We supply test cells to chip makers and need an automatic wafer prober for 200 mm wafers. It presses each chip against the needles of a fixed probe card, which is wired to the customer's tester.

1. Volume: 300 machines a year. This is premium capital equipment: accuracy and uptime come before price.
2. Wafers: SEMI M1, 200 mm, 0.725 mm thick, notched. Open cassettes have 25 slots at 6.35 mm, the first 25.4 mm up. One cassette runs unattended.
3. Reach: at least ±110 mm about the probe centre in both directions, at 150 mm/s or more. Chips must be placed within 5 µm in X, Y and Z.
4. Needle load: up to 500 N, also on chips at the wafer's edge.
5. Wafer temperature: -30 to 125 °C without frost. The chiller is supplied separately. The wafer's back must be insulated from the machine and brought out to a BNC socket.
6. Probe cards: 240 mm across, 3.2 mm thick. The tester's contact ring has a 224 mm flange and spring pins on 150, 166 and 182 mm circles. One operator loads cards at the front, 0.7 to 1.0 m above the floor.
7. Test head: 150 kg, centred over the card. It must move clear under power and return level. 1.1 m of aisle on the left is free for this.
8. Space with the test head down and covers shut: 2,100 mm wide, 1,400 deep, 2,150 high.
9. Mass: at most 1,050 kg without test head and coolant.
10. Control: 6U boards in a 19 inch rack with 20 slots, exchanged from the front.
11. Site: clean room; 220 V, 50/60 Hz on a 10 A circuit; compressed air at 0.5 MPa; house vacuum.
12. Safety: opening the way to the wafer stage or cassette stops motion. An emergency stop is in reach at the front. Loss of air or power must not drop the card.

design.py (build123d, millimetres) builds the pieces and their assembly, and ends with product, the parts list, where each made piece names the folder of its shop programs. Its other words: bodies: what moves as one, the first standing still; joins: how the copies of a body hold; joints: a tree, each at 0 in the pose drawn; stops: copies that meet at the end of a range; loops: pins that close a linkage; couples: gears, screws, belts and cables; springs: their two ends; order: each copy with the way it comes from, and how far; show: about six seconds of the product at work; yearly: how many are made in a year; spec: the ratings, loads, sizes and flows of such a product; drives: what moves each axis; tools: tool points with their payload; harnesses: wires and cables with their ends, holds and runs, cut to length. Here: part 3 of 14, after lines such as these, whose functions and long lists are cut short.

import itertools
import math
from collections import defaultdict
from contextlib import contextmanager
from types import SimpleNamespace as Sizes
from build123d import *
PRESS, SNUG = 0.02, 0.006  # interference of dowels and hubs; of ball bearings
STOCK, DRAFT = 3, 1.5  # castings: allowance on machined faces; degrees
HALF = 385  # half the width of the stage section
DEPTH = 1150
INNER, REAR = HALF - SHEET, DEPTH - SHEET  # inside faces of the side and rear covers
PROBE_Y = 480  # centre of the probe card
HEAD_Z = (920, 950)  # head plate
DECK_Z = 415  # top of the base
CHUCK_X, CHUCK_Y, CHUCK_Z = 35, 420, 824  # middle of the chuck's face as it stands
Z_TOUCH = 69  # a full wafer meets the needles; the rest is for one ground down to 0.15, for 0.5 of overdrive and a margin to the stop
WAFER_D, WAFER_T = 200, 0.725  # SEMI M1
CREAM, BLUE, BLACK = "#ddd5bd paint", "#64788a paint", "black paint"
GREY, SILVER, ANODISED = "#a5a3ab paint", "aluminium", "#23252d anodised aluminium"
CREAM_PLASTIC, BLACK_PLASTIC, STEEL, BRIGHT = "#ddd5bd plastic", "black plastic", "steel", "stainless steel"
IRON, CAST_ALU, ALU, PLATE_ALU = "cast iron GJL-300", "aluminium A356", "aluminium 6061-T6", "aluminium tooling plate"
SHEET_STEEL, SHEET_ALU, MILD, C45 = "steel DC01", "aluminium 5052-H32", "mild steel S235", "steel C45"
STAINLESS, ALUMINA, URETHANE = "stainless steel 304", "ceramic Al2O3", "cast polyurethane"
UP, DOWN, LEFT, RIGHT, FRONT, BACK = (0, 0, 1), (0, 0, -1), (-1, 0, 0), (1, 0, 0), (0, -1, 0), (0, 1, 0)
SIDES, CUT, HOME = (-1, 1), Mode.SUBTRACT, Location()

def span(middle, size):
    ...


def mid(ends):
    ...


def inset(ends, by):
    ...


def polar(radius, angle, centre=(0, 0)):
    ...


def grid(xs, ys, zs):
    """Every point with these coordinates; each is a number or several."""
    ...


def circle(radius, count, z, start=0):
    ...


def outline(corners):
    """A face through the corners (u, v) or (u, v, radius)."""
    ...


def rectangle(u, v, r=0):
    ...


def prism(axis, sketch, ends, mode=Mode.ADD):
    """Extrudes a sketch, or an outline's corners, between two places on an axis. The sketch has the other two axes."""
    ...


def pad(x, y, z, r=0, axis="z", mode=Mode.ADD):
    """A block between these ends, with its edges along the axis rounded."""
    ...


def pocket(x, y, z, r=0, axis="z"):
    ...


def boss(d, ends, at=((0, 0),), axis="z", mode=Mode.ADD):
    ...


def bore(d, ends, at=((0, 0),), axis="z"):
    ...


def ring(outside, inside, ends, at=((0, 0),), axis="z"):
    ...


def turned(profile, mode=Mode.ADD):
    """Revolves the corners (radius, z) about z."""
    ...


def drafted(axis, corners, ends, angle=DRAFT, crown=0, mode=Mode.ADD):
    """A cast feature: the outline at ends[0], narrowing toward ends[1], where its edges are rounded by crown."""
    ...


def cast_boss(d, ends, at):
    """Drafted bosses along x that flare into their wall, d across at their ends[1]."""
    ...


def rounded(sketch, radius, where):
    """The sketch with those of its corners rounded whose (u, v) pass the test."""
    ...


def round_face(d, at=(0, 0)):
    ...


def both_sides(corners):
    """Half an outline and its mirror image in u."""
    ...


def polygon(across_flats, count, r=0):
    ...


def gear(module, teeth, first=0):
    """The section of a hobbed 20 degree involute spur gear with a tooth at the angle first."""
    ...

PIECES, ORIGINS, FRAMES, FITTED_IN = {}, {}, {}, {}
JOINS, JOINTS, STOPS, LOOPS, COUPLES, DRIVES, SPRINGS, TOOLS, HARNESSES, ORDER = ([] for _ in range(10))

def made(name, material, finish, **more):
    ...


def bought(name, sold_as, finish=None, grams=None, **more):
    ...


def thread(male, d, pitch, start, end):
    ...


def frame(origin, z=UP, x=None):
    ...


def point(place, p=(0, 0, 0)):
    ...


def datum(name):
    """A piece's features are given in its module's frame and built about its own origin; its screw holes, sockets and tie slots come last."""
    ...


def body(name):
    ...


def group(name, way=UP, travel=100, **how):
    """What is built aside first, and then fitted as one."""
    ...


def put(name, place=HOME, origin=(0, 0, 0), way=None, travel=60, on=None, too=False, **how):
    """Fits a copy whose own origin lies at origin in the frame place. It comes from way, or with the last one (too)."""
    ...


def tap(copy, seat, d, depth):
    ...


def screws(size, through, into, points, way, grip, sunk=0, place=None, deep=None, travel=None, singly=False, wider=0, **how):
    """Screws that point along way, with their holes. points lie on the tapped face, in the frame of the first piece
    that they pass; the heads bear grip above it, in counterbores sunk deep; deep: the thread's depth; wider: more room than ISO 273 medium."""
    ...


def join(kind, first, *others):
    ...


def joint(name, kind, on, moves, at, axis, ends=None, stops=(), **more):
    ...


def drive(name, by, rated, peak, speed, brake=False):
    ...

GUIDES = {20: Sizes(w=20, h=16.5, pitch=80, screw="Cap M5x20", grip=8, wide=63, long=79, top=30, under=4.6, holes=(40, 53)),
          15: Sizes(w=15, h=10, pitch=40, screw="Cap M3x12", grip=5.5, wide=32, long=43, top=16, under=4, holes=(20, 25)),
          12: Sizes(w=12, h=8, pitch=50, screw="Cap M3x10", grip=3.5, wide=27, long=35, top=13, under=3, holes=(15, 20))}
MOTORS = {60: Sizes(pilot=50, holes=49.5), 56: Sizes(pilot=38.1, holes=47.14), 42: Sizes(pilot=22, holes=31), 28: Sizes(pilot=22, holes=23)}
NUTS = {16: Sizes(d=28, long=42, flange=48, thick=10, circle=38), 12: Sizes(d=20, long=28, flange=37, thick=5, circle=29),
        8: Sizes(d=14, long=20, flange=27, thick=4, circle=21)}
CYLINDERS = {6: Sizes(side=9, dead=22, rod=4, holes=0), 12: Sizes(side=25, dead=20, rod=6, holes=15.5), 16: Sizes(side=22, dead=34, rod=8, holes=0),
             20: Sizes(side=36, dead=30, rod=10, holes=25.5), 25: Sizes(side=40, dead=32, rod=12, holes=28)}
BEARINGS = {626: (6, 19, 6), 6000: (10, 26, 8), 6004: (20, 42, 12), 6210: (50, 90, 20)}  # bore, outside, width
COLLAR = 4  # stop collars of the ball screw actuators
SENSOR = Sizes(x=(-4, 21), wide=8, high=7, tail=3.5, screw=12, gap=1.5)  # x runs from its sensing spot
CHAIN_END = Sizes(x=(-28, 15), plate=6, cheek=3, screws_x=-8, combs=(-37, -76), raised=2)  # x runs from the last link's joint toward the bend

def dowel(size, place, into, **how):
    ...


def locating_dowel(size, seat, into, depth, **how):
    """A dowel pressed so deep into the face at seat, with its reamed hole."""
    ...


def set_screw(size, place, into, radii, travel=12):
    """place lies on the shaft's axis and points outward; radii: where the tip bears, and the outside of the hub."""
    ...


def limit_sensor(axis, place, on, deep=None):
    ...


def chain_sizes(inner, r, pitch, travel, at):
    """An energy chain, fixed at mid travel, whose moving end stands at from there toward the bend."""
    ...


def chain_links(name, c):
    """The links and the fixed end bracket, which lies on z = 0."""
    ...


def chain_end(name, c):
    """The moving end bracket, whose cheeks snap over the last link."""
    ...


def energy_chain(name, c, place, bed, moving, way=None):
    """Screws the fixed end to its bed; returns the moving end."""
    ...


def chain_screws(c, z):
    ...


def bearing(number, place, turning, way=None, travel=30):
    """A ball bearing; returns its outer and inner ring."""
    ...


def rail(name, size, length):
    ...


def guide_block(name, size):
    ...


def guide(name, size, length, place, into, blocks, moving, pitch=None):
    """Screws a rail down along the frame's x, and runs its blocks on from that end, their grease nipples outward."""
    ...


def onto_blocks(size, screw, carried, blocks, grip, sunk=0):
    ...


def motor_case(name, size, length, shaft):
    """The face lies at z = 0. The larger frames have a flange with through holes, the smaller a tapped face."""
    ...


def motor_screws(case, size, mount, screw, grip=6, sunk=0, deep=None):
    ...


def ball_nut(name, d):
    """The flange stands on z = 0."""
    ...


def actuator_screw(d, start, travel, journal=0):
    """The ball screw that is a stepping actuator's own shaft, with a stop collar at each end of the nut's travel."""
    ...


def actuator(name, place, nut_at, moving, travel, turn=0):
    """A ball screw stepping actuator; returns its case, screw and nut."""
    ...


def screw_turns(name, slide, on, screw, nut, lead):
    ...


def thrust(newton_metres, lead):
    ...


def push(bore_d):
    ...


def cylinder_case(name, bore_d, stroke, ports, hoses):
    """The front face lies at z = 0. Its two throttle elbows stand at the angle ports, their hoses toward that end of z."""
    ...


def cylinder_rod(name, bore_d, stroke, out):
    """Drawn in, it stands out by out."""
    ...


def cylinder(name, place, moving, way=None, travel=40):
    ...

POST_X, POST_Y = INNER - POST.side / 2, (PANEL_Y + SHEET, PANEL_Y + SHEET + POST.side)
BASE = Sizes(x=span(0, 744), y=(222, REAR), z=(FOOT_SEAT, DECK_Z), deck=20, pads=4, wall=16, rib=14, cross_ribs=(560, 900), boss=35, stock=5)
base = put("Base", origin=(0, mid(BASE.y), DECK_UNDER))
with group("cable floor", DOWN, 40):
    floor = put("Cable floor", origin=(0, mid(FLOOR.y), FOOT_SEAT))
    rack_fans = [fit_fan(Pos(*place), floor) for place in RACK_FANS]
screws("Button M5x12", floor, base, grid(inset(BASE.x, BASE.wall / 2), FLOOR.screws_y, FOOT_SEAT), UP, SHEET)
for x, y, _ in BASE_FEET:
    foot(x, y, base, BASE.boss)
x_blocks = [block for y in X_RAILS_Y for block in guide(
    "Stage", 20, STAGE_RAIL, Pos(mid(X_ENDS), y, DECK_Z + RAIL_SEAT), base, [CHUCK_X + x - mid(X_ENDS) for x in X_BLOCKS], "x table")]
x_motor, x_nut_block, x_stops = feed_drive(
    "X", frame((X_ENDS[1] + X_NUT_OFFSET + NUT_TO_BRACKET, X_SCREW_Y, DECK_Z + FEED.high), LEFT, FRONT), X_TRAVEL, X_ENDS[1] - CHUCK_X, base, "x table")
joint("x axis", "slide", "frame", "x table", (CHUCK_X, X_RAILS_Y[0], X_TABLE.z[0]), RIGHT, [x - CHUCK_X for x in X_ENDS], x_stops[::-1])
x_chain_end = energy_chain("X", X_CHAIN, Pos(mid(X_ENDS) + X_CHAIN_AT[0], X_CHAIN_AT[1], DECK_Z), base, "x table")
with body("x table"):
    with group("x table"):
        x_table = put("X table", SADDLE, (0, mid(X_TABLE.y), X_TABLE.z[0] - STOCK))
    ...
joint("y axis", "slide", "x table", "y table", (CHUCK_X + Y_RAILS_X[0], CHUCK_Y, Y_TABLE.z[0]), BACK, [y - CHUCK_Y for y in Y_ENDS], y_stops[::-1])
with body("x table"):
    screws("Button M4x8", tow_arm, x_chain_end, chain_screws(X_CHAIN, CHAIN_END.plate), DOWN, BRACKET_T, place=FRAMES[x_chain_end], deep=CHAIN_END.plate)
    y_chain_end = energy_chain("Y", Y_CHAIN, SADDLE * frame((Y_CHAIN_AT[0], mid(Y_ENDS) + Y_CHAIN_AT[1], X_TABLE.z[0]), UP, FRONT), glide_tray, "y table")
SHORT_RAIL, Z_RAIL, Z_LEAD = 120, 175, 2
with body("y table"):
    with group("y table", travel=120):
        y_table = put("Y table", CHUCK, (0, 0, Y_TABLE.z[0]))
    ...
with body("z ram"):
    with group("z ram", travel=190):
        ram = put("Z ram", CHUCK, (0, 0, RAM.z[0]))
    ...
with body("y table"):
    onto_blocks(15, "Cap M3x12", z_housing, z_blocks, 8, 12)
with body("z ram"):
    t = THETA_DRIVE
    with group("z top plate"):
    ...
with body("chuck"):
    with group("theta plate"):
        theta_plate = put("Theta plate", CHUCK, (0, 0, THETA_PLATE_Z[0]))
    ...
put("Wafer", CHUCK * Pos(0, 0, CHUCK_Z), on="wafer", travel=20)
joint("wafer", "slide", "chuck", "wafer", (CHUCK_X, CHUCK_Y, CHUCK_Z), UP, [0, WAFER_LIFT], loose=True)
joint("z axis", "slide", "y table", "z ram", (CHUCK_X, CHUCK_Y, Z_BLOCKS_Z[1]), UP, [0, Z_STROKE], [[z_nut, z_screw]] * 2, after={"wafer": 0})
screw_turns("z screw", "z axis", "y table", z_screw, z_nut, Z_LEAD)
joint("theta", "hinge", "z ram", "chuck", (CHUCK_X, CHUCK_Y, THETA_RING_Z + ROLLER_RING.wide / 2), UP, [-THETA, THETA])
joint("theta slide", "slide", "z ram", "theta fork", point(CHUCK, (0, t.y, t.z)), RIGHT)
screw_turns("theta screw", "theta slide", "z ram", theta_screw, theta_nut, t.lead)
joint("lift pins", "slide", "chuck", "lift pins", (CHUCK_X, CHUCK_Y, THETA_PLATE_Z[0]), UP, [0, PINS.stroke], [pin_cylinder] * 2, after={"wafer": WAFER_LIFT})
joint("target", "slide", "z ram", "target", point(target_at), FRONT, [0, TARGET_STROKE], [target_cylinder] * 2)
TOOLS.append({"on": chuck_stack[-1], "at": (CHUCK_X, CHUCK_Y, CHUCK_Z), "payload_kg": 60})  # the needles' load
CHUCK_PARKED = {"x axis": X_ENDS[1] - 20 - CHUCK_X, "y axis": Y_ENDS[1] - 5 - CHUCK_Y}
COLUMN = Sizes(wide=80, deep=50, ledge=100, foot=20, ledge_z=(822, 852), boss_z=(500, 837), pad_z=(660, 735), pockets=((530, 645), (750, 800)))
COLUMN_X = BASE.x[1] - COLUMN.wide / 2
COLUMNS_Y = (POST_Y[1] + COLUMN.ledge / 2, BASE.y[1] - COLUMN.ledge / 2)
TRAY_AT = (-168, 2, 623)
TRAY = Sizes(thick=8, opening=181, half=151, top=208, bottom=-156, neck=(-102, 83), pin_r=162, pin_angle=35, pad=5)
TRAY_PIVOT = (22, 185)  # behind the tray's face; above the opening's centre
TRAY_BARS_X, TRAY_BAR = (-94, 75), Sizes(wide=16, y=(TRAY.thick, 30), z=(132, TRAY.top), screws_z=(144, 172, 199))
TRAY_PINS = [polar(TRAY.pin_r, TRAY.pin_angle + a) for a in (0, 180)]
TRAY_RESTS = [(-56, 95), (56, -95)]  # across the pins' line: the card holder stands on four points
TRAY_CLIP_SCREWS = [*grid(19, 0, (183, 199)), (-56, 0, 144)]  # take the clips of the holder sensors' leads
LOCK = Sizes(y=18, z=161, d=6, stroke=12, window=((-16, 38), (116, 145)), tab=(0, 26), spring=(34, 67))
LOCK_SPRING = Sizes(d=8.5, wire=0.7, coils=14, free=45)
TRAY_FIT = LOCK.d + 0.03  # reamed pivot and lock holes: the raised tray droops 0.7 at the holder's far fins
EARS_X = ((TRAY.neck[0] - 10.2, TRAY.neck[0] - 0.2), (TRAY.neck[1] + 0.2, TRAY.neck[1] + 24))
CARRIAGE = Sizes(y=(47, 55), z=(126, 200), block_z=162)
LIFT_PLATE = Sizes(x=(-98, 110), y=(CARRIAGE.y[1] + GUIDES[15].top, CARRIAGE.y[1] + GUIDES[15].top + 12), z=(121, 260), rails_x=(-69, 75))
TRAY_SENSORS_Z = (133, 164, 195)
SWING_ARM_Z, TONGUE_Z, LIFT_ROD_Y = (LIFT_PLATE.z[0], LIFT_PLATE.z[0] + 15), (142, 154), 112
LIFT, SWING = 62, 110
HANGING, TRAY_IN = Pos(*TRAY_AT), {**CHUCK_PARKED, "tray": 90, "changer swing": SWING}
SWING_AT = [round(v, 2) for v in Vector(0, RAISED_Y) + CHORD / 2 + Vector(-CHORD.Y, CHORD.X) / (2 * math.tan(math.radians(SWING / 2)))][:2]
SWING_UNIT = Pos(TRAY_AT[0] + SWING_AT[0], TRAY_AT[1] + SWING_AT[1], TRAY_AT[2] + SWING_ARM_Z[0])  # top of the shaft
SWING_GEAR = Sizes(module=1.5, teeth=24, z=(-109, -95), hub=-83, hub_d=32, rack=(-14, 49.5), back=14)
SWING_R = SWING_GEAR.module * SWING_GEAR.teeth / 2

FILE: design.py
SWING_STROKE = 35  # the arm meets its stop 0.4 before the piston does, so the air presses the backlash out
SWING_STOP = Sizes(face=-20, y=100, z=3, flat=(115, 66), bar=16, top=15)  # the bolt is set so that the holder stands under the clamp
REST_BOLT_HIGH = 27
SWING_BLOCK = Sizes(x=(BASE.x[0] - point(SWING_UNIT)[0], 30), y=(COLUMNS_Y[0] + COLUMN.deep / 2 - point(SWING_UNIT)[1], 30), z=(-82, -11), wall=(66, 76), shoulder=3)
SWING_ROD = (-SWING_R - 8, mid(SWING_GEAR.z))
SWING_SPACER_Z = (SWING_BLOCK.z[0] + SWING_BLOCK.shoulder + BEARINGS[6004][2], SWING_BLOCK.z[1] - BEARINGS[6004][2])
SWING_FLAT = BEARINGS[6004][0] / 2 - 1
SWING_CYLINDER, LIFT_CYLINDER = f"cushioned air cylinder 25 x {SWING_STROKE} with two reed switches", f"compact air cylinder 20 x {LIFT} with two reed switches"
STOP_BAR_X = (SWING_STOP.face - REST_BOLT_HIGH - SWING_STOP.bar, SWING_STOP.face - REST_BOLT_HIGH)
SWING_AIR, LIFT_AIR = (25, SWING_STROKE, -90, 1), (20, LIFT, 180, 1)


def column_casting():
    """It parts at half its width."""
    c, more = COLUMN, STOCK + 1
    end, shaft, seat = c.ledge / 2 + more, c.deep / 2 - STOCK, c.deep / 2 + more
    foot_top, ledge_top = DECK_Z + c.foot + more, c.ledge_z[1] + more
    flank = [(end, DECK_Z - more, 2), (end, foot_top, 2), (shaft, foot_top, 5), (shaft, c.pad_z[0] - 8, 6), (seat, c.pad_z[0], 2), (seat, c.pad_z[1], 2), (shaft, c.pad_z[1] + 8, 6),
             (shaft, c.ledge_z[0] - 24, 12), (end, c.ledge_z[0], 4), (end, ledge_top, 2), (shaft, ledge_top, 5), (shaft, HEAD_Z[0] + more, 2)]
    with BuildPart() as p:
        for side in SIDES:
            drafted("x", both_sides(flank), (0, side * c.wide / 2), 1.1)
            cast_boss(22, (side * c.wide / 2, side * (INNER - COLUMN_X + STOCK)), [(0, z) for z in c.boss_z])
            for z in c.pockets:
                drafted("x", rectangle(span(0, 20), z, 7), (side * c.wide / 2, side * 22), 5, 3, CUT)
    return p.part


@made("Column", IRON, BLACK)
def make_column():
    c, casting, x = COLUMN, column_casting(), span(0, 2 * (INNER - COLUMN_X))
    with BuildPart() as p, datum("Column"):
        add(casting)
        pad(x, span(0, c.ledge), (DECK_Z, HEAD_Z[0]), mode=Mode.INTERSECT)
        for side in SIDES:
            for z in ((DECK_Z + c.foot, c.pad_z[1] + 20), (c.ledge_z[1], HEAD_Z[0])):
                pocket(x, (side * c.deep / 2, side * c.ledge), z)
    return p.part


@made("Swing bracket", ALU, ANODISED)
def make_swing_bracket():
    b, seat, (left, right) = SWING_BLOCK, BEARINGS[6004][1], span(SWING_ROD[0], CYLINDERS[25].side)
    under = (SWING_ROD[1] - CYLINDERS[25].side / 2, b.z[0])
    with BuildPart() as p, datum("Swing bracket"):
        pad(b.x, b.y, b.z)
        prism("z", [(left - 8, b.y[1]), (left - 8, 0), (right + 8, 0), (right + 8, b.y[1]), (right, b.y[1], 7), (right, b.wall[1]), (left, b.wall[1]), (left, b.y[1], 7)], (b.z[0], b.z[0] + 10))
        pad((left, -SWING_R - SWING_GEAR.back - 0.05), b.y, (SWING_GEAR.z[0], b.z[0]))  # backs the rack
        pad((left, right), b.wall, under)
        bore(14, b.wall, [SWING_ROD], "y")
        bore(seat - 6, b.z)
        bore(seat - PRESS, (b.z[0] + b.shoulder, b.z[1]))
    return p.part


@made("Swing stop", ALU, ANODISED)
def make_swing_stop():
    with BuildPart() as p, datum("Swing stop"):
        pad(STOP_BAR_X, (SWING_BLOCK.y[0] + 4, SWING_STOP.y + 14), (SWING_BLOCK.z[1], SWING_STOP.top), 2)
    return p.part


@made("Swing spacer", C45, "blackened steel")
def make_swing_spacer():
    seat = BEARINGS[6004][1]
    with BuildPart() as p:
        ring(seat - 0.1, seat - 6, (0, SWING_SPACER_Z[1] - SWING_SPACER_Z[0]))
    return p.part


@made("Swing shaft", C45, "blackened steel")
def make_swing_shaft():
    g, (low, top), r, end = SWING_GEAR, SWING_BLOCK.z, (BEARINGS[6004][0] + SNUG) / 2, (BEARINGS[6004][0] - PRESS) / 2
    with BuildPart() as p, datum("Swing shaft"):
        turned([(0, 0), (27, 0), (27, -10), (13, -10), (13, top), (r, top), (r, low), (end, low - 1), (end, g.z[0] + 1), (end - 1, g.z[0]), (0, g.z[0])])
        pocket((SWING_FLAT, r), span(0, 20), (g.z[1], g.hub - 1))  # flat for the set screw
    return p.part


@made("Swing pinion", C45, "blackened steel")
def make_swing_pinion():
    g, top = SWING_GEAR, SWING_BLOCK.z[0] + SWING_BLOCK.shoulder
    with BuildPart() as p, datum("Swing pinion"):
        prism("z", gear(g.module, g.teeth), g.z)
        boss(g.hub_d, (g.z[1], g.hub))
        boss(26, (g.hub, top))
        bore(BEARINGS[6004][0], (g.z[0], top))
    return p.part


@made("Swing rack", C45, "blackened steel", threads=[thread(False, 6, 1, (SWING_ROD[0] + SWING_R, SWING_GEAR.rack[1], 0), (SWING_ROD[0] + SWING_R, SWING_GEAR.rack[1] - 14, 0))])
def make_swing_rack():
    g = SWING_GEAR
    pitch, slope = math.pi * g.module, math.tan(math.radians(20))
    gap = [(-SWING_R + x, side * (pitch / 4 + 0.03 + x * slope)) for x, side in ((g.module, -1), (g.module, 1), (-1.25 * g.module, 1), (-1.25 * g.module, -1))]
    with BuildPart() as p, datum("Swing rack"):
        pad((-SWING_R - g.back, g.module - SWING_R), g.rack, g.z)
        with Locations([(0, k * pitch) for k in range(-3, 11)]):
            prism("z", gap, g.z, CUT)
        bore(6, (g.rack[1] - 14, g.rack[1]), [SWING_ROD], "y")
    return p.part


SWING_ROD_OUT = SWING_BLOCK.wall[1] - SWING_GEAR.rack[1]


@bought("Swing cylinder", SWING_CYLINDER, SILVER, 200)
def make_swing_cylinder():
    return cylinder_case("Swing cylinder", *SWING_AIR)


@bought("Swing rod", SWING_CYLINDER, STEEL, 80, threads=[thread(True, 6, 1, (0, 0, SWING_ROD_OUT), (0, 0, SWING_ROD_OUT + 10))])
def make_swing_rod():
    with BuildPart() as p:
        add(cylinder_rod("Swing rod", 25, SWING_STROKE, SWING_ROD_OUT))
        boss(6, (0, SWING_ROD_OUT + 10))
    return p.part


@made("Swing arm", ALU, ANODISED)
def make_swing_arm():
    (left, right), front, (x, y) = LIFT_PLATE.x, LIFT_PLATE.y[1], SWING_AT
    flat = [point(Pos(x, y) * Rot(0, 0, -SWING), (SWING_STOP.face, along, 0))[:2] for along in SWING_STOP.flat]  # meets the stop bolt squarely
    with BuildPart() as p, datum("Swing arm"):
        prism("z", [(left, front), (right, front), (right, front + 25, 15), *((*corner, 40) for corner in flat), (x + 10, y + 30, 25), (x - 30, y + 30, 25), (x - 30, y - 30, 25), (left, y - 50, 25)], SWING_ARM_Z)
        bore(14, SWING_ARM_Z, [(0, LIFT_ROD_Y)])
    return p.part


@made("Lift plate", ALU, ANODISED)
def make_lift_plate():
    with BuildPart() as p, datum("Lift plate"):
        pad(LIFT_PLATE.x, LIFT_PLATE.y, LIFT_PLATE.z, 2, "y")
        pocket(span(0, 34), LIFT_PLATE.y, (TONGUE_Z[0] - 3, TONGUE_Z[1] + LIFT + 12), 4, "y")
    return p.part


@bought("Lift cylinder", LIFT_CYLINDER, SILVER, 220)
def make_lift_cylinder():
    return cylinder_case("Lift cylinder", *LIFT_AIR)


@bought("Lift rod", LIFT_CYLINDER, STEEL, 65)
def make_lift_rod():
    return cylinder_rod("Lift rod", 20, LIFT, TONGUE_Z[0] - SWING_ARM_Z[0])


@made("Lift tongue", ALU, ANODISED)
def make_lift_tongue():
    with BuildPart() as p, datum("Lift tongue"):
        pad(span(0, 26), (CARRIAGE.y[1], LIFT_ROD_Y + 10), TONGUE_Z)
    return p.part


@made("Tray carriage", ALU, ANODISED)
def make_tray_carriage():
    c, (py, pz) = CARRIAGE, TRAY_PIVOT
    with BuildPart() as p, datum("Tray carriage"):
        pad((EARS_X[0][0], EARS_X[1][1]), c.y, c.z)
        for x in TRAY_BARS_X:  # the bars meet these ledges hanging and raised
            pad(span(x, TRAY_BAR.wide + 0.4), (TRAY_BAR.y[1], c.y[0]), (c.z[0], pz - (TRAY_BAR.y[1] - py)))
    return p.part


@made("Lock ear", ALU, ANODISED)
def make_lock_ear():
    c, x, (py, pz) = CARRIAGE, EARS_X[0], TRAY_PIVOT
    with BuildPart() as p, datum("Lock ear"):
        prism("x", [(c.y[0], c.z[0]), (8, c.z[0], 3), (8, 160, 10), (-10, 180, 6), (-10, TRAY.top, 4), (c.y[0], TRAY.top)], x)
        bore(6 - PRESS, x, [TRAY_PIVOT], "x")
        bore(TRAY_FIT, x, [(LOCK.y, LOCK.z), (py + LOCK.z - pz, pz + py - LOCK.y)], "x")  # the tray locks hanging and raised
    return p.part


@made("Pivot ear", ALU, ANODISED)
def make_pivot_ear():
    back = CARRIAGE.y[0]
    with BuildPart() as p, datum("Pivot ear"):
        prism("x", [(back, 176), (8, 176, 3), (8, TRAY.top, 3), (back, TRAY.top)], EARS_X[1])
        bore(6 - PRESS, EARS_X[1], [TRAY_PIVOT], "x")
    return p.part


@made("Tray", ALU, ANODISED)
def make_tray():
    t, y = TRAY, (0, TRAY.thick)
    with BuildPart() as p, datum("Tray"):
        prism("y", [(t.neck[0], t.top), (t.neck[0], 119, 4), (-130, 119), (-t.half - 6, 92), (-t.half - 6, -106), (-103, t.bottom), (58, t.bottom),
                    (t.half - 6, -68), (t.half - 6, 141), (128, 161), (t.neck[1], 161, 4), (t.neck[1], t.top)], y)
        bore(t.opening, y, axis="y")
        pocket(LOCK.window[0], y, LOCK.window[1], 3.5, "y")
        bore(6, y, TRAY_PINS, "y")
        for d, deep in ((11, t.thick), (18, 0.5)):  # seats for a smaller holder's pins
            bore(d, (0, deep), [polar(111, t.pin_angle + a) for a in (0, 180)], "y")
        bore(4, y, TRAY_RESTS, "y")
        bore(3, y, [(-37, 185)], "y")
        bore(6.5, y, [(133, 110), (91, 81), (52, -143)], "y")
        for x, z in ((span(105, 9), span(16, 36)), (span(-106, 9), span(-19, 36)), (span(-116, 8), span(-100, 36)), (span(96, 36), span(109, 8))):
            pocket(x, (0, 5), z, 3.5, "y")  # pockets for the holder sensors
        pocket((118, t.half), (0, 2), span(-22, 8), 3.5, "y")  # groove for a lead
    return p.part


@made("Tray pin", "stainless steel 303", BRIGHT)
def make_tray_pin():
    seat = TRAY.pad
    with BuildPart() as p:  # the holder floats 0.4 on the tip, and finds the clamp's middle; the step clears the lowered clamp ring
        turned([(0, -7.5), (2.6, -7.5), (3.01, -7), (3.01, 0), (9, 0), (9, seat / 2), (4.5, seat / 2), (4.5, seat), (2.1, seat), (2.1, seat + 4), (1.2, seat + 7), (0, seat + 7)])
    return p.part


@made("Tray rest", C45, "blackened steel")
def make_tray_rest():
    shank = (4 + PRESS) / 2
    with BuildPart() as p:  # level with the pins' steps
        turned([(0, -7.5), (shank - 0.4, -7.5), (shank, -7), (shank, 0), (4.5, 0), (4.5, TRAY.pad - 0.5), (4, TRAY.pad), (0, TRAY.pad)])
    return p.part


@made("Tray bar", ALU, ANODISED)
def make_tray_bar():
    b = TRAY_BAR
    with BuildPart() as p, datum("Tray bar"):
        pad(span(0, b.wide), b.y, b.z)
        bore(TRAY_FIT, span(0, b.wide), [TRAY_PIVOT, (LOCK.y, LOCK.z)], "x")
    return p.part


@made("Lock shaft", "stainless steel 303", BRIGHT)
def make_lock_shaft():
    tip, end, r = EARS_X[0][0] + 1, TRAY.neck[1] - 4, LOCK.d / 2
    with BuildPart() as p:
        turned([(0, tip), (r - 1, tip), (r, tip + 2), (r, end - 0.5), (r - 0.5, end), (0, end)])
    return p.part


@made("Lock slider", ALU, SILVER)
def make_lock_slider():
    tab_z = inset(LOCK.window[1], 3.6)
    with BuildPart() as p, datum("Lock slider"):
        pad((LOCK.window[0][0], LOCK.spring[0]), (TRAY.thick + 0.2, LOCK.y + 7), (tab_z[0], LOCK.z + 9))
        pad((LOCK.window[0][0], LOCK.tab[1]), (TRAY.thick - 2, TRAY.thick + 1), tab_z)
        pad(LOCK.tab, (2, TRAY.thick), tab_z)
        pad((LOCK.tab[0], LOCK.tab[0] + 6), (1 - TRAY.pad, 2), tab_z)  # thumb rib
        bore(LOCK.d, (LOCK.window[0][0], LOCK.spring[0]), [(LOCK.y, LOCK.z)], "x")
    return p.part


@made("Lock spring", STAINLESS, BRIGHT)
def make_lock_spring():
    with BuildPart() as p:
        ring(LOCK_SPRING.d, LOCK_SPRING.d - 2 * LOCK_SPRING.wire, (0, LOCK.spring[1] - LOCK.spring[0]))
    return p.part


@bought("Tray sensor", "photo sensor 24 V 0.4 W", BLACK_PLASTIC, 8, material="PBT-GF30")
def make_tray_sensor():
    with BuildPart() as p, datum("Tray sensor"):
        pad((-18, 0), (8, 44), span(0, 25), 2, "y")
        pocket((-20, -12), (8, 20), span(0, 9))
        pocket((-20, -5), (32, 44), span(0, 25))
    return p.part


columns = [put("Column", Pos(side * COLUMN_X, y, 0) * Rot(0, 0, 180 * (y > PROBE_Y)), (0, 0, DECK_Z)) for y in COLUMNS_Y for side in SIDES]
for column in columns:
    screws("Cap M10x35", column, base, grid(span(0, 24), span(0, 77), DECK_Z), DOWN, COLUMN.foot)

with group("swing unit", BACK, 40):
    b, g = SWING_BLOCK, SWING_GEAR
    swing_bracket = put("Swing bracket", SWING_UNIT, (0, 0, b.z[1]))
    swing_bearings = [bearing(6004, SWING_UNIT * Pos(0, 0, b.z[0] + b.shoulder), "swing arm", travel=80)]
    put("Swing spacer", SWING_UNIT * Pos(0, 0, SWING_SPACER_Z[0]))
    set_screw("M5x6", SWING_UNIT * frame((0, 0, mid(SWING_SPACER_Z)), RIGHT), swing_bracket, (BEARINGS[6004][1] / 2 - 0.05, b.x[1]))
    swing_bearings.append(bearing(6004, SWING_UNIT * Pos(0, 0, SWING_SPACER_Z[1]), "swing arm"))
    with body("swing arm"):
        swing_shaft = put("Swing shaft", SWING_UNIT, travel=120)
        swing_pinion = put("Swing pinion", SWING_UNIT, (0, 0, g.z[0]), DOWN)
        set_screw("M5x6", SWING_UNIT * frame((0, 0, mid((g.z[1], g.hub))), RIGHT), swing_pinion, (SWING_FLAT, g.hub_d / 2))
    join("press", swing_bracket, *(outer for outer, _ in swing_bearings))
    join("press", swing_shaft, *(inner for _, inner in swing_bearings))
    swing_rack = put("Swing rack", SWING_UNIT, (-SWING_R, 0, SWING_ROD[1]), DOWN, on="swing rack")
    swing_cylinder = cylinder("Swing", SWING_UNIT * frame((SWING_ROD[0], b.wall[1], SWING_ROD[1]), FRONT), "swing rack")
    screws("Cap M5x75", swing_cylinder[0], swing_bracket, circle(CYLINDERS[25].holes / math.sqrt(2), 2, 0, 45), UP, CYLINDERS[25].dead + SWING_STROKE, deep=10)
    swing_stop = put("Swing stop", SWING_UNIT, (STOP_BAR_X[1], SWING_STOP.y, b.z[1]))
    screws("Cap M6x25", swing_stop, swing_bracket, grid(mid(STOP_BAR_X), inset(b.y, 13), b.z[1]), DOWN, 16, SWING_STOP.top - b.z[1] - 16, deep=12)
    swing_bolt = put("Rest bolt", tap(swing_stop, SWING_UNIT * frame((STOP_BAR_X[1], SWING_STOP.y, SWING_STOP.z), RIGHT), 12, SWING_STOP.bar))
screws("Cap M8x45", swing_bracket, columns[0], grid((b.x[0] + 10, b.x[0] + 30), b.y[0], (b.z[0] + 25, b.z[1] - 22)), FRONT, 24, b.y[1] - b.y[0] - 24)
with body("swing arm"):
    with group("swing arm", RIGHT):
        swing_arm = put("Swing arm", HANGING, (*SWING_AT, SWING_ARM_Z[0]))
        lift_plate = put("Lift plate", HANGING, (0, LIFT_PLATE.y[0], LIFT_PLATE.z[0]), FRONT)
        screws("Cap M5x16", lift_plate, swing_arm, grid((-85, 35, 97), LIFT_PLATE.y[1], mid(SWING_ARM_Z)), BACK, 6, 6)
        lift_cylinder = cylinder("Lift", HANGING * Pos(0, LIFT_ROD_Y, SWING_ARM_Z[0]), "tray carriage")
        screws("Cap M5x16", swing_arm, lift_cylinder[0], circle(CYLINDERS[20].holes / math.sqrt(2), 2, 0, 135), DOWN, 8, 7, FRAMES[lift_cylinder[0]])
        rail_z = LIFT_PLATE.z[1] - SHORT_RAIL / 2
        lift_blocks = [guide("Short", 15, SHORT_RAIL, HANGING * frame((x, LIFT_PLATE.y[0], rail_z), FRONT, UP), lift_plate, [CARRIAGE.block_z - rail_z], "tray carriage", 80)[0]
                       for x in LIFT_PLATE.rails_x]
        with body("tray carriage"):
            tongue = put("Lift tongue", HANGING, (0, LIFT_ROD_Y, TONGUE_Z[0]), FRONT, 80)
            screws("Cap M5x16", tongue, lift_cylinder[1], [(0, LIFT_ROD_Y, TONGUE_Z[0])], DOWN, 7, 5)
    screws("Cap M5x16", swing_arm, swing_shaft, circle(20, 3, 0, 15), DOWN, 8, 7, SWING_UNIT)


def fit_tray():
    """Carriage and tray go on through the inner panel's opening."""
    with body("tray carriage"):
        with group("tray carriage", FRONT):
            carriage = put("Tray carriage", HANGING, (0, *TRAY_PIVOT))
            ears = [put(name, HANGING, (x[0], *TRAY_PIVOT), FRONT) for name, x in zip(("Lock ear", "Pivot ear"), EARS_X)]
            screws("Cap M4x12", carriage, ears[0], grid(mid(EARS_X[0]), CARRIAGE.y[0], (148, 180)), FRONT, 4, 4)
            screws("Cap M4x12", carriage, ears[1], grid(span(mid(EARS_X[1]), 12), CARRIAGE.y[0], 188), FRONT, 4, 4)
            for z in TRAY_SENSORS_Z:
                screws("Cap M3x10", put("Tray sensor", HANGING * Pos(EARS_X[0][0], 0, z), way=LEFT), ears[0], [(0, 38, 0)], RIGHT, 5)
        onto_blocks(15, "Cap M3x10", carriage, lift_blocks, 4, 4)
        screws("Cap M4x12", carriage, tongue, grid(span(0, 14), CARRIAGE.y[1], mid(TONGUE_Z)), BACK, 4, 4)
    lock_axis = HANGING * frame((0, LOCK.y, LOCK.z), RIGHT)
    with body("tray"), group("tray", FRONT, 60):
        tray = put("Tray", HANGING)
        bars = [put("Tray bar", HANGING * Pos(x, 0, 0), (0, *TRAY_PIVOT), BACK) for x in TRAY_BARS_X]
        for x, bar in zip(TRAY_BARS_X, bars):
            screws("Button M4x16", tray, bar, grid(x, TRAY.thick, TRAY_BAR.screws_z), BACK, TRAY.thick)
        screws("Button M4x8", [], tray, TRAY_CLIP_SCREWS, BACK, 0, place=HANGING, deep=TRAY.thick)
        for name, places in (("Tray pin", TRAY_PINS), ("Tray rest", TRAY_RESTS)):
            for x, z in places:
                join("press", put(name, HANGING * frame((x, 0, z), FRONT)), tray)
        slider = put("Lock slider", HANGING, (0, LOCK.y, LOCK.z), BACK, on="tray lock")
        spring = put("Lock spring", lock_axis * Pos(0, 0, LOCK.spring[0]), way=BACK)
    with body("tray carriage"):
        for ear, x, way in zip(ears, (EARS_X[0][0], EARS_X[1][0] - TRAY_BAR.wide), (RIGHT, LEFT)):
            dowel("6x24", HANGING * frame((x, *TRAY_PIVOT), RIGHT), ear, path=[(30 * way[0], 0, 0), (0, 0, 40)])
    with body("tray lock"):
        shaft = put("Lock shaft", lock_axis, travel=280)
        set_screw("M5x6", HANGING * Pos(mid(LOCK.tab), LOCK.y, LOCK.z), slider, (LOCK.d / 2, 9), 60)
    joint("changer lift", "slide", "swing arm", "tray carriage", point(HANGING, (0, CARRIAGE.y[1], CARRIAGE.block_z)), UP, [0, LIFT], [lift_cylinder] * 2,
          after=TRAY_IN)
    joint("tray", "hinge", "tray carriage", "tray", point(HANGING, (0, *TRAY_PIVOT)), LEFT, [0, 90], [[bars[0], carriage]] * 2,
          after={"tray lock": LOCK.stroke}, holds_by=[shaft, ears[0]])
    joint("tray lock", "slide", "tray", "tray lock", point(lock_axis), RIGHT, [0, LOCK.stroke], [[slider, tray]] * 2)
    SPRINGS.append({"copy": spring, "from": ["tray lock", point(lock_axis, (0, 0, LOCK.spring[0]))], "to": ["tray", point(lock_axis, (0, 0, LOCK.spring[1]))]})
    TOOLS.append({"on": tray, "at": point(HANGING, (TRAY_PINS[0][0], 0, TRAY_PINS[0][1])), "payload_kg": 2})


joint("changer swing", "hinge", "frame", "swing arm", point(SWING_UNIT, (0, 0, mid(SWING_BLOCK.z))), UP, [0, SWING], after={"tray": 90, **CHUCK_PARKED})
STOPS.append({"joint": "changer swing", "at": SWING, "between": [swing_arm, swing_bolt]})
joint("swing rack", "slide", "frame", "swing rack", point(FRAMES[swing_cylinder[0]]), FRONT)
COUPLES.append({"follows": "swing rack", "drive": "changer swing", "ratio": math.radians(SWING_R), "between": [swing_rack, swing_pinion]})
drive("changer swing", swing_cylinder, push(25) * SWING_R / 1000, push(25) * SWING_R / 1000, 45)
drive("changer lift", lift_cylinder, push(20), push(20), 40)

# ======================================================================== camera bridge
BEAM = Sizes(x=(322, BASE.x[1]), y=inset(COLUMNS_Y, COLUMN.deep / 2 + 1), z=(COLUMN.ledge_z[1], 888))
BRIDGE = Sizes(park=900, wide=56, z=(858, 889), foot=10, rail=520, lead=10)
BRIDGE_TRAVEL = BRIDGE.park - PROBE_Y
BRIDGE_SCREW = (-BEAM.x[0] + 24, mid(BRIDGE.z))  # x and z of its axis
BRIDGE_MOTOR_Y, BRIDGE_NUT_AT = BRIDGE.park + BRIDGE.wide / 2 + 25, 20
BRIDGE_TAIL_Y = BRIDGE_MOTOR_Y - BRIDGE_NUT_AT - BRIDGE_TRAVEL - NUTS[12].long - COLLAR
BRIDGE_CHAIN = chain_sizes((16, 10), 38, 20, BRIDGE_TRAVEL, BRIDGE_TRAVEL / 2)  # lies on its side against the right beam
BRIDGE_CHAIN_AT = (BEAM.x[0], mid((PROBE_Y, BRIDGE.park)) + 22, 872)
GAP_SENSOR_X, BRIDGE_NOTCH, UPPER_CAMERA_X = -60, (145, 185), (-20, 115)
UPPER_LENS_Z, UPPER_FOCUS = BRIDGE.z[0] - 2, 25
BRIDGE_ACTUATOR, BRIDGE_GUIDE = "ball screw stepping actuator 42 mm 24 V, 12 x 10", f"miniature linear guide 15 x {BRIDGE.rail}"


@made("Bridge beam", ALU, ANODISED)
def make_bridge_beam():
    with BuildPart() as p, datum("Bridge beam"):
        pad(span(0, BEAM.x[1] - BEAM.x[0]), BEAM.y, BEAM.z)
    return p.part


@bought("Bridge rail", BRIDGE_GUIDE, STEEL, 540)
def make_bridge_rail():
    return rail("Bridge rail", 15, BRIDGE.rail)


@bought("Bridge block", BRIDGE_GUIDE, STEEL, 60)
def make_bridge_block():
    return guide_block("Bridge block", 15)


@made("Bridge", ALU, ANODISED)
def make_bridge():
    b, (inner, outer), y = BRIDGE, BEAM.x, span(BRIDGE.park, BRIDGE.wide)
    seat, flag, wall = BEAM.z[1] + GUIDES[15].top, BEAM.z[1] + SENSOR.high + SENSOR.gap, inner - BRIDGE_CHAIN.top - CHAIN_END.plate
    foot_x, top = outer - 4, seat + b.foot
    left = [(22 - inner, b.z[1]), (22 - inner, top), (-foot_x, top), (-foot_x, seat), (3 - inner, seat), (3 - inner, b.z[0])]
    right = [(wall, b.z[0]), (wall, flag), (inner + SENSOR.wide, flag), (inner + SENSOR.wide, seat), (foot_x, seat), (foot_x, top), (wall - 19, top), (wall - 19, b.z[1])]
    with BuildPart() as p, datum("Bridge"):
        prism("y", left + right, y)
        pocket((-inner - 6, BRIDGE_SCREW[0] + 30), (y[0] - 10, y[1] - 21), (b.z[0], seat - 10), 7)  # clears the tail bearing
        bore(NUTS[12].d, y, [BRIDGE_SCREW], "y")
        pocket((-26, 196), inset(y, 6), (b.z[0] + 6, b.z[1]), 7)  # the camera lies in it
        pocket((GAP_SENSOR_X - 14, 0), inset(y, 6), (b.z[1] - 12, b.z[1]), 7)
        pocket(BRIDGE_NOTCH, (y[0], b.park), (b.z[1] - 20, b.z[1]))  # the cables leave here
        bore(26, b.z, [(0, b.park)])
        bore(12.1, b.z, [(GAP_SENSOR_X, b.park)])
    return p.part


@bought("Bridge chain", BRIDGE_CHAIN.sold, BLACK_PLASTIC, 60, material="PA6-GF30")
def make_bridge_chain():
    return chain_links("Bridge chain", BRIDGE_CHAIN)


@bought("Bridge chain end", BRIDGE_CHAIN.sold, SILVER, 25)
def make_bridge_chain_end():
    return chain_end("Bridge chain end", BRIDGE_CHAIN)


@bought("Upper camera", f"CCD camera 12 V 3 W with folded two-power optics, working distance {UPPER_FOCUS}", BLACK, 260)
def make_upper_camera():
    b = BRIDGE
    with BuildPart() as p, datum("Upper camera"):
        pad(UPPER_CAMERA_X, span(b.park, 34), (b.z[0] + 6, b.z[1]), 3)
        ring(22, 12, (UPPER_LENS_Z, b.z[0] + 6), [(0, b.park)])
    return p.part


@bought("Height sensor", "capacitive gap sensor 12 mm 15 V", BRIGHT, 22)
def make_height_sensor():
    with BuildPart() as p:
        boss(12, (0, 32))
    return p.part


@made("Bridge motor mount", ALU, ANODISED)
def make_bridge_motor_mount():
    y = (BRIDGE_MOTOR_Y - 12, BRIDGE_MOTOR_Y)
    with BuildPart() as p, datum("Bridge motor mount"):
        pad((-BEAM.x[0], BRIDGE_SCREW[0] + 21), y, span(BRIDGE_SCREW[1], 42))
        bore(MOTORS[42].pilot, y, [BRIDGE_SCREW], "y")
        pocket((BRIDGE_SCREW[0], BRIDGE_SCREW[0] + 21), y, span(BRIDGE_SCREW[1], MOTORS[42].pilot))
    return p.part


@made("Bridge tail block", ALU, ANODISED)
def make_bridge_tail_block():
    y = (BRIDGE_TAIL_Y - 12, BRIDGE_TAIL_Y - 1)
    with BuildPart() as p, datum("Bridge tail block"):
        pad((-BEAM.x[0], BRIDGE_SCREW[0] + 15), y, span(BRIDGE_SCREW[1], 32))
        bore(14, y, [BRIDGE_SCREW], "y")
        bore(BEARINGS[626][1], (y[1] - BEARINGS[626][2] - 1, y[1]), [BRIDGE_SCREW], "y")  # the bearing floats in it
    return p.part


@bought("Bridge motor", BRIDGE_ACTUATOR, BLACK, 360)
def make_bridge_motor():
    return motor_case("Bridge motor", 42, 48, 12)


@bought("Bridge screw", BRIDGE_ACTUATOR, STEEL, 440)
def make_bridge_screw():
    return actuator_screw(12, BRIDGE_NUT_AT, BRIDGE_TRAVEL, 9)


@bought("Bridge nut", BRIDGE_ACTUATOR, STEEL, 70)
def make_bridge_nut():
    return ball_nut("Bridge nut", 12)


beams, bridge_blocks, rail_y = [], [], mid((PROBE_Y, BRIDGE.park))
for side, pair in zip(SIDES, (columns[::2], columns[1::2])):
    beams.append(put("Bridge beam", Pos(side * mid(BEAM.x), 0, 0), (0, mid(BEAM.y), BEAM.z[0]), travel=80))
    for y, column in zip(inset(BEAM.y, 9), pair):
        screws("Cap M6x25", beams[-1], column, grid(0, y, BEAM.z[0]), DOWN, 15, 21)
    bridge_blocks += guide("Bridge", 15, BRIDGE.rail, frame((side * mid(BEAM.x), rail_y, BEAM.z[1]), UP, BACK), beams[-1], [BRIDGE.park - rail_y], "bridge", 120)
limit_sensor("Bridge", frame((BEAM.x[0] + SENSOR.wide / 2, BRIDGE.park + BRIDGE.wide / 2 - 3, BEAM.z[1]), UP, BACK), beams[1])
bridge_chain_end = energy_chain("Bridge", BRIDGE_CHAIN, frame(BRIDGE_CHAIN_AT, LEFT, BACK), beams[1], "bridge")
with group("bridge", UP, 70):
    screw_at = frame((BRIDGE_SCREW[0], BRIDGE_MOTOR_Y, BRIDGE_SCREW[1]), FRONT)
    bridge_motor, bridge_screw, bridge_nut = actuator("Bridge", screw_at, BRIDGE_NUT_AT, "bridge", 0)
    bridge_mount = put("Bridge motor mount", origin=point(screw_at), way=LEFT)
    motor_screws(bridge_motor, 42, bridge_mount, "Cap M3x12", 8, 4)
    with body("bridge"):
        bridge = put("Bridge", origin=(0, BRIDGE.park, BRIDGE.z[0]), way=FRONT, travel=520)
        screws("Cap M4x30", bridge, bridge_nut, circle(NUTS[12].circle / 2, 2, NUTS[12].thick), DOWN, 21, place=FRAMES[bridge_nut], deep=NUTS[12].thick)
        upper_camera = put("Upper camera", origin=(0, BRIDGE.park, BRIDGE.z[0] + 6))
        screws("Button M4x16", bridge, upper_camera, grid((30, 100), BRIDGE.park, BRIDGE.z[0] + 6), UP, 6)
        join("glue", put("Height sensor", Pos(GAP_SENSOR_X, BRIDGE.park, BRIDGE.z[1] - 33)), bridge)
    _, inner = bearing(626, frame((BRIDGE_SCREW[0], BRIDGE_TAIL_Y - 1, BRIDGE_SCREW[1]), FRONT), "bridge screw")
    bridge_tail = put("Bridge tail block", origin=(BRIDGE_SCREW[0], BRIDGE_TAIL_Y - 1, BRIDGE_SCREW[1]), way=FRONT)
    join("press", inner, bridge_screw)
for mount, y in ((bridge_mount, BRIDGE_MOTOR_Y - 6), (bridge_tail, BRIDGE_TAIL_Y - 6.5)):
    screws("Cap M4x30", beams[0], mount, grid(-BEAM.x[0], y, span(BRIDGE_SCREW[1] - 1, 14)), RIGHT, 22, 28, HOME)
with body("bridge"):
    onto_blocks(15, "Cap M3x10", bridge, bridge_blocks, 6, 4)
    screws("Button M4x10", bridge_chain_end, bridge, chain_screws(BRIDGE_CHAIN, CHAIN_END.plate), UP, CHAIN_END.plate - 2.5, 2.5)
joint("bridge", "slide", "frame", "bridge", (-mid(BEAM.x), BRIDGE.park, BEAM.z[1]), FRONT, [0, BRIDGE_TRAVEL], [[bridge_nut, bridge_screw]] * 2)
screw_turns("bridge screw", "bridge", "frame", bridge_screw, bridge_nut, BRIDGE.lead)
drive("bridge", [bridge_motor, bridge_screw], thrust(0.35, BRIDGE.lead), thrust(0.5, BRIDGE.lead), 150)

# ======================================================================== head plate and card clamp
PROBE = Pos(0, PROBE_Y, 0)
HEAD_Y, HEAD_BORE = (POST_Y[1] + 0.7, DEPTH), 410
INSERT = Sizes(flange=456, seat=HEAD_Z[1] - 12, bore=250, sleeve=310, circle=434)
LEVELLING = Sizes(d=14, gap=0.5, angles=(30, 150, 270), beside=5)  # the insert stands on three fine screws that level the card to the chuck, each beside a screw that holds it down
HOLDER_Z = TRAY_AT[2] + sum(TRAY_PIVOT) + TRAY.pad + LIFT  # underside of the clamped card holder
HOLDER = Sizes(d=334, fins=344, count=12, opening=200, z=(HOLDER_Z, HOLDER_Z + 10), fin=5)
CARD = Sizes(d=240, z=(HOLDER_Z + 3, HOLDER_Z + 6.2), window=30)
NEEDLE_TIPS_Z = CHUCK_Z + Z_TOUCH + WAFER_T
LEDGE_Z = (HOLDER.z[1], HOLDER.z[1] + 6)
CLAMP_LIFT, CLAMP_TURN = 2, 360 / HOLDER.count / 2
SEAL_RIB = 3  # on the ledge; it holds the O-ring up in the chamber
# The lift ring has 0.5 to spare under the insert, so that its force goes into the holder.
LIFT_RING = Sizes(d=356, z=(LEDGE_Z[1] + CLAMP_LIFT, INSERT.seat - 0.5), groove=346, chamber=(160, 166), chamber_top=LEDGE_Z[1] + 13, cord=7, port_z=931, flat=0.5, key_r=170)
# Four springs open the clamp: 490 N at the end of their way, against 350 N of the seal's friction. Of the air's 2,460 N they leave 1,820.
CLAMP_SPRING = Sizes(d=14, wire=2, coils=5, free=26.5, z=(929, 947), r=167, count=4, start=45, seat=15)
CLAMP = Sizes(d=392, bore=358, z=(HOLDER_Z, 919), lead_in=1.5, keeper=4, pin_r=215, circle=376, lug=(181, 224), lug_wide=24, shoe=10, fork=22)
KEEPER_Z, KEEPER_SCREWS, KEEPERS_AT = (CLAMP.z[1], CLAMP.z[1] + CLAMP.keeper), 70, (60, 180, 300)
CLAMP_FIN_Z = (CLAMP.z[0], HOLDER.z[1] - HOLDER.fin)
CLAMP_PIN = polar(CLAMP.pin_r, 90 - CLAMP_TURN / 2)
CLAMP_STROKE, CLAMP_ROD = 2 * CLAMP_PIN[0], (CLAMP.pin_r + 20, HEAD_Z[0] - CYLINDERS[16].side / 2)
CLAMP_FORK_Z = span(CLAMP_ROD[1], 12)
HOSE_NOTCH = ((3 - INSERT.flange / 2, 30 - HEAD_BORE / 2), span(0, 24))
ADAPTER = Sizes(d=305, top=963, bore=200, seat=955, circle=284)
PIN_RING = Sizes(bore=130, flange=224, top=975, circles=(150, 166, 182), count=48)
DOCK_POSTS = grid(span(0, 454), 250, HEAD_Z[1])
CLAMP_CYLINDER, CLAMP_AIR = "free-mount air cylinder 16 x 56 with two reed switches", (16, CLAMP_STROKE, 180, 1)


def bayonet_gaps(floor, mouth):
    """The gaps between twelve fins of 13 degrees, from the diameter of their floor to that of their mouth."""
    pitch, band = 360 / HOLDER.count, round_face(max(floor, mouth)) - round_face(min(floor, mouth))
    gap = rounded(band & outline([(0, 0), polar(CLAMP.d, 6.5), polar(CLAMP.d, pitch - 6.5)]), 3.5, lambda x, y: abs(math.hypot(x, y) - floor / 2) < 0.01)
    return Sketch([Rot(0, 0, k * pitch) * gap for k in range(HOLDER.count)])


HEAD_EDGE = 0.5  # the top edges are broken


@made("Head plate", PLATE_ALU, CREAM)
def make_head_plate():
    plate = span(0, 2 * HALF), [y - PROBE_Y for y in HEAD_Y], HEAD_Z
    with BuildPart() as p, datum("Head plate"):
        pad(*plate)
        chamfer(p.edges().group_by(Axis.Z)[-1], HEAD_EDGE)
        pad(*plate, 4, mode=Mode.INTERSECT)
        bore(HEAD_BORE, HEAD_Z)
        bore(INSERT.flange, (INSERT.seat - LEVELLING.gap, HEAD_Z[1]))
        pocket(*HOSE_NOTCH, HEAD_Z, 11)
    return p.part


@made("Insert ring", ALU, SILVER)
def make_insert_ring():
    i = INSERT
    with BuildPart() as p, datum("Insert ring"):
        boss(i.flange - 0.1, (i.seat, HEAD_Z[1]))
        ring(i.sleeve - 0.1, i.bore, (LEDGE_Z[1], HEAD_Z[1]))
    return p.part


@made("Lift ring", ALU, ANODISED)
def make_lift_ring():
    r = LIFT_RING
    with BuildPart() as p, datum("Lift ring"):
        ring(r.d, INSERT.sleeve, r.z)
        turned(rectangle((r.groove / 2, r.d / 2), (KEEPER_Z[0], KEEPER_Z[1] + 0.1)), CUT)
        turned(rectangle(r.chamber, (r.z[0], r.chamber_top)), CUT)
        bore(2.5, (r.chamber_top, r.port_z), [(-mid(r.chamber), 0)])
        bore(3, (-r.d / 2, -r.chamber[0]), [(0, r.port_z)], "x")  # air port
        pocket((-r.d / 2, r.flat - r.d / 2), span(0, r.d), r.z)  # flat for the nipple's seal
    return p.part


@bought("Clamp seal", "O-ring 319 x 7 NBR 70", "black rubber", 48, material="rubber NBR")
def make_clamp_seal():
    with BuildPart() as p:  # lies on the ledge's rib, and is the chamber's piston
        Torus(mid(LIFT_RING.chamber), LIFT_RING.cord / 2)
    return p.part


@made("Clamp spring", "spring steel", "blackened steel")
def make_clamp_spring():
    s = CLAMP_SPRING
    with BuildPart() as p:
        ring(s.d, s.d - 2 * s.wire, (0, s.z[1] - s.z[0]))
    return p.part


@bought("Levelling screw", "flat-ended adjusting screw M14 x 1 x 12 with locking patch", BRIGHT, 12, material="stainless steel 303",
        threads=[thread(True, LEVELLING.d, 1, (0, 0, 12), (0, 0, 0))])
def make_levelling_screw():
    with BuildPart() as p:
        boss(LEVELLING.d, (0, 12))
        chamfer(p.edges().filter_by(GeomType.CIRCLE), 0.5)
        prism("z", polygon(6, 6), (6, 12), CUT)
    return p.part


@made("Ledge ring", ALU, ANODISED)
def make_ledge_ring():
    with BuildPart() as p, datum("Ledge ring"):
        ring(HOLDER.fins - 1, INSERT.bore, LEDGE_Z)
        turned(rectangle(inset(LIFT_RING.chamber, 0.1), (LEDGE_Z[1], LEDGE_Z[1] + SEAL_RIB)))
    return p.part


@made("Clamp ring", STAINLESS, BRIGHT)
def make_clamp_ring():
    c, tip, (low, seat) = CLAMP, HOLDER.d / 2 + 0.1, CLAMP_FIN_Z
    with BuildPart() as p, datum("Clamp ring"):
        turned([(tip + c.lead_in, low), (c.d / 2, low), (c.d / 2, c.z[1]), (c.bore / 2, c.z[1]), (c.bore / 2, seat), (tip, seat), (tip, low + 2 * c.lead_in)])
        prism("z", bayonet_gaps(c.bore, HOLDER.d - 10), CLAMP_FIN_Z, CUT)
        with Locations(Rot(0, 0, -CLAMP_TURN / 2)):
            pocket(span(0, c.lug_wide + 0.1), c.lug, CLAMP_FIN_Z, 3.5)
    return p.part


@made("Clamp lug", STAINLESS, BRIGHT)
def make_clamp_lug():
    c = CLAMP
    with BuildPart() as p, datum("Clamp lug"):
        pad(span(0, c.lug_wide), c.lug, CLAMP_FIN_Z, 4)
        bore(5 - PRESS, CLAMP_FIN_Z, [(0, c.pin_r)])
    return p.part


@made("Clamp keeper", "phosphor bronze", "bronze")
def make_clamp_keeper():
    with BuildPart() as p, datum("Clamp keeper"):
        ring(CLAMP.d, LIFT_RING.groove + 0.3, KEEPER_Z)
        prism("z", [(0, 0), polar(CLAMP.d, -59), (CLAMP.d, 0), polar(CLAMP.d, 59)], KEEPER_Z, Mode.INTERSECT)
    return p.part


@bought("Clamp cylinder", CLAMP_CYLINDER, SILVER, 85)
def make_clamp_cylinder():
    return cylinder_case("Clamp cylinder", *CLAMP_AIR)


@bought("Clamp rod", CLAMP_CYLINDER, STEEL, 35)
def make_clamp_rod():
    return cylinder_rod("Clamp rod", 16, CLAMP_STROKE, 10)


@made("Clamp fork", STAINLESS, BRIGHT)
def make_clamp_fork():
    c, x = CLAMP, CLAMP_PIN[0]
    with BuildPart() as p, datum("Clamp fork"):
        pad(span(x, c.fork), (c.pin_r - 8, CLAMP_ROD[0] + 8), CLAMP_FORK_Z, 2)
        pocket(span(x, c.shoe + 0.06), (c.pin_r - 20, c.pin_r + 10), CLAMP_FORK_Z, 4.5)
    return p.part


@made("Clamp shoe", "bronze CuSn12", "bronze")
def make_clamp_shoe():
    c, z = CLAMP, (CLAMP_FORK_Z[0], HEAD_Z[0] - 0.3)
    with BuildPart() as p, datum("Clamp shoe"):  # slides in the fork; the ring's pin turns and rises in it
        pad(span(0, c.shoe), span(0, c.shoe), z)
        pad(span(0, c.fork - 4), span(0, c.shoe), (CLAMP_FORK_Z[1], z[1]))
        bore(5.03, z)
    return p.part


@made("Card holder", ALU, SILVER)
def make_card_holder():
    h = HOLDER
    with BuildPart() as p, datum("Card holder"):
        boss(h.fins, (h.z[1] - h.fin, h.z[1]))
        prism("z", bayonet_gaps(h.d, h.fins + 10), h.z, CUT)
        ring(h.d, h.opening, h.z)
        bore(CARD.d + 0.4, (CARD.z[0], h.z[1]))
        bore(5, h.z, circle(TRAY.pin_r, 2, 0, TRAY.pin_angle + SWING))
    return p.part


@bought("Probe card", "cantilever probe card 240 with epoxy needle ring", "green plastic", 280, material="FR4", prop=True)
def make_probe_card():
    under = CARD.z[0]
    with BuildPart() as p, datum("Probe card"):
        ring(CARD.d, CARD.window, CARD.z)
        turned([(CARD.window / 2, under), (24, under), (24, under - 3), (4, NEEDLE_TIPS_Z), (3.6, NEEDLE_TIPS_Z), (CARD.window / 2, under - 3.5)])
    return p.part


@made("Adapter ring", ALU, "#d2c08c anodised aluminium")
def make_adapter_ring():
    a = ADAPTER
    with BuildPart() as p, datum("Adapter ring"):
        turned([(a.bore / 2, HEAD_Z[1] - 8), (INSERT.bore / 2 - 0.05, HEAD_Z[1] - 8), (INSERT.bore / 2 - 0.05, HEAD_Z[1]), (a.d / 2, HEAD_Z[1]), (a.d / 2, a.top - 2),
                (a.d / 2 - 2, a.top), (PIN_RING.flange / 2 + 0.5, a.top), (PIN_RING.flange / 2 + 0.5, a.seat), (a.bore / 2, a.seat)])
    return p.part


@bought("Spring pin ring", "tester's spring-pin ring, 144 gold-plated pins", "#d8c99c plastic", 2100, material="PEEK")
def make_spring_pin_ring():
    r = PIN_RING
    with BuildPart() as p, datum("Spring pin ring"):
        boss(r.flange, (ADAPTER.seat, ADAPTER.top))
        ring(ADAPTER.bore - 0.2, r.bore, (CARD.z[1], r.top - 2))
        boss(1.5, (r.top - 2, r.top), [c for d in r.circles for c in circle(d / 2, r.count, 0)])
    return p.part


@made("Docking post", "stainless steel 303", "#cfc6b4 paint")
def make_docking_post():
    with BuildPart() as p, datum("Docking post"):
        turned([(0, 0), (16, 0), (16, 8), (10, 14), (10, 28), (16, 36), (27, 36), (27, 92), (24, 95), (0, 95)])
    return p.part


for column in columns[::3]:
    locating_dowel("10x30", FRAMES[column] * Pos(0, 0, HEAD_Z[0]), column, 18)
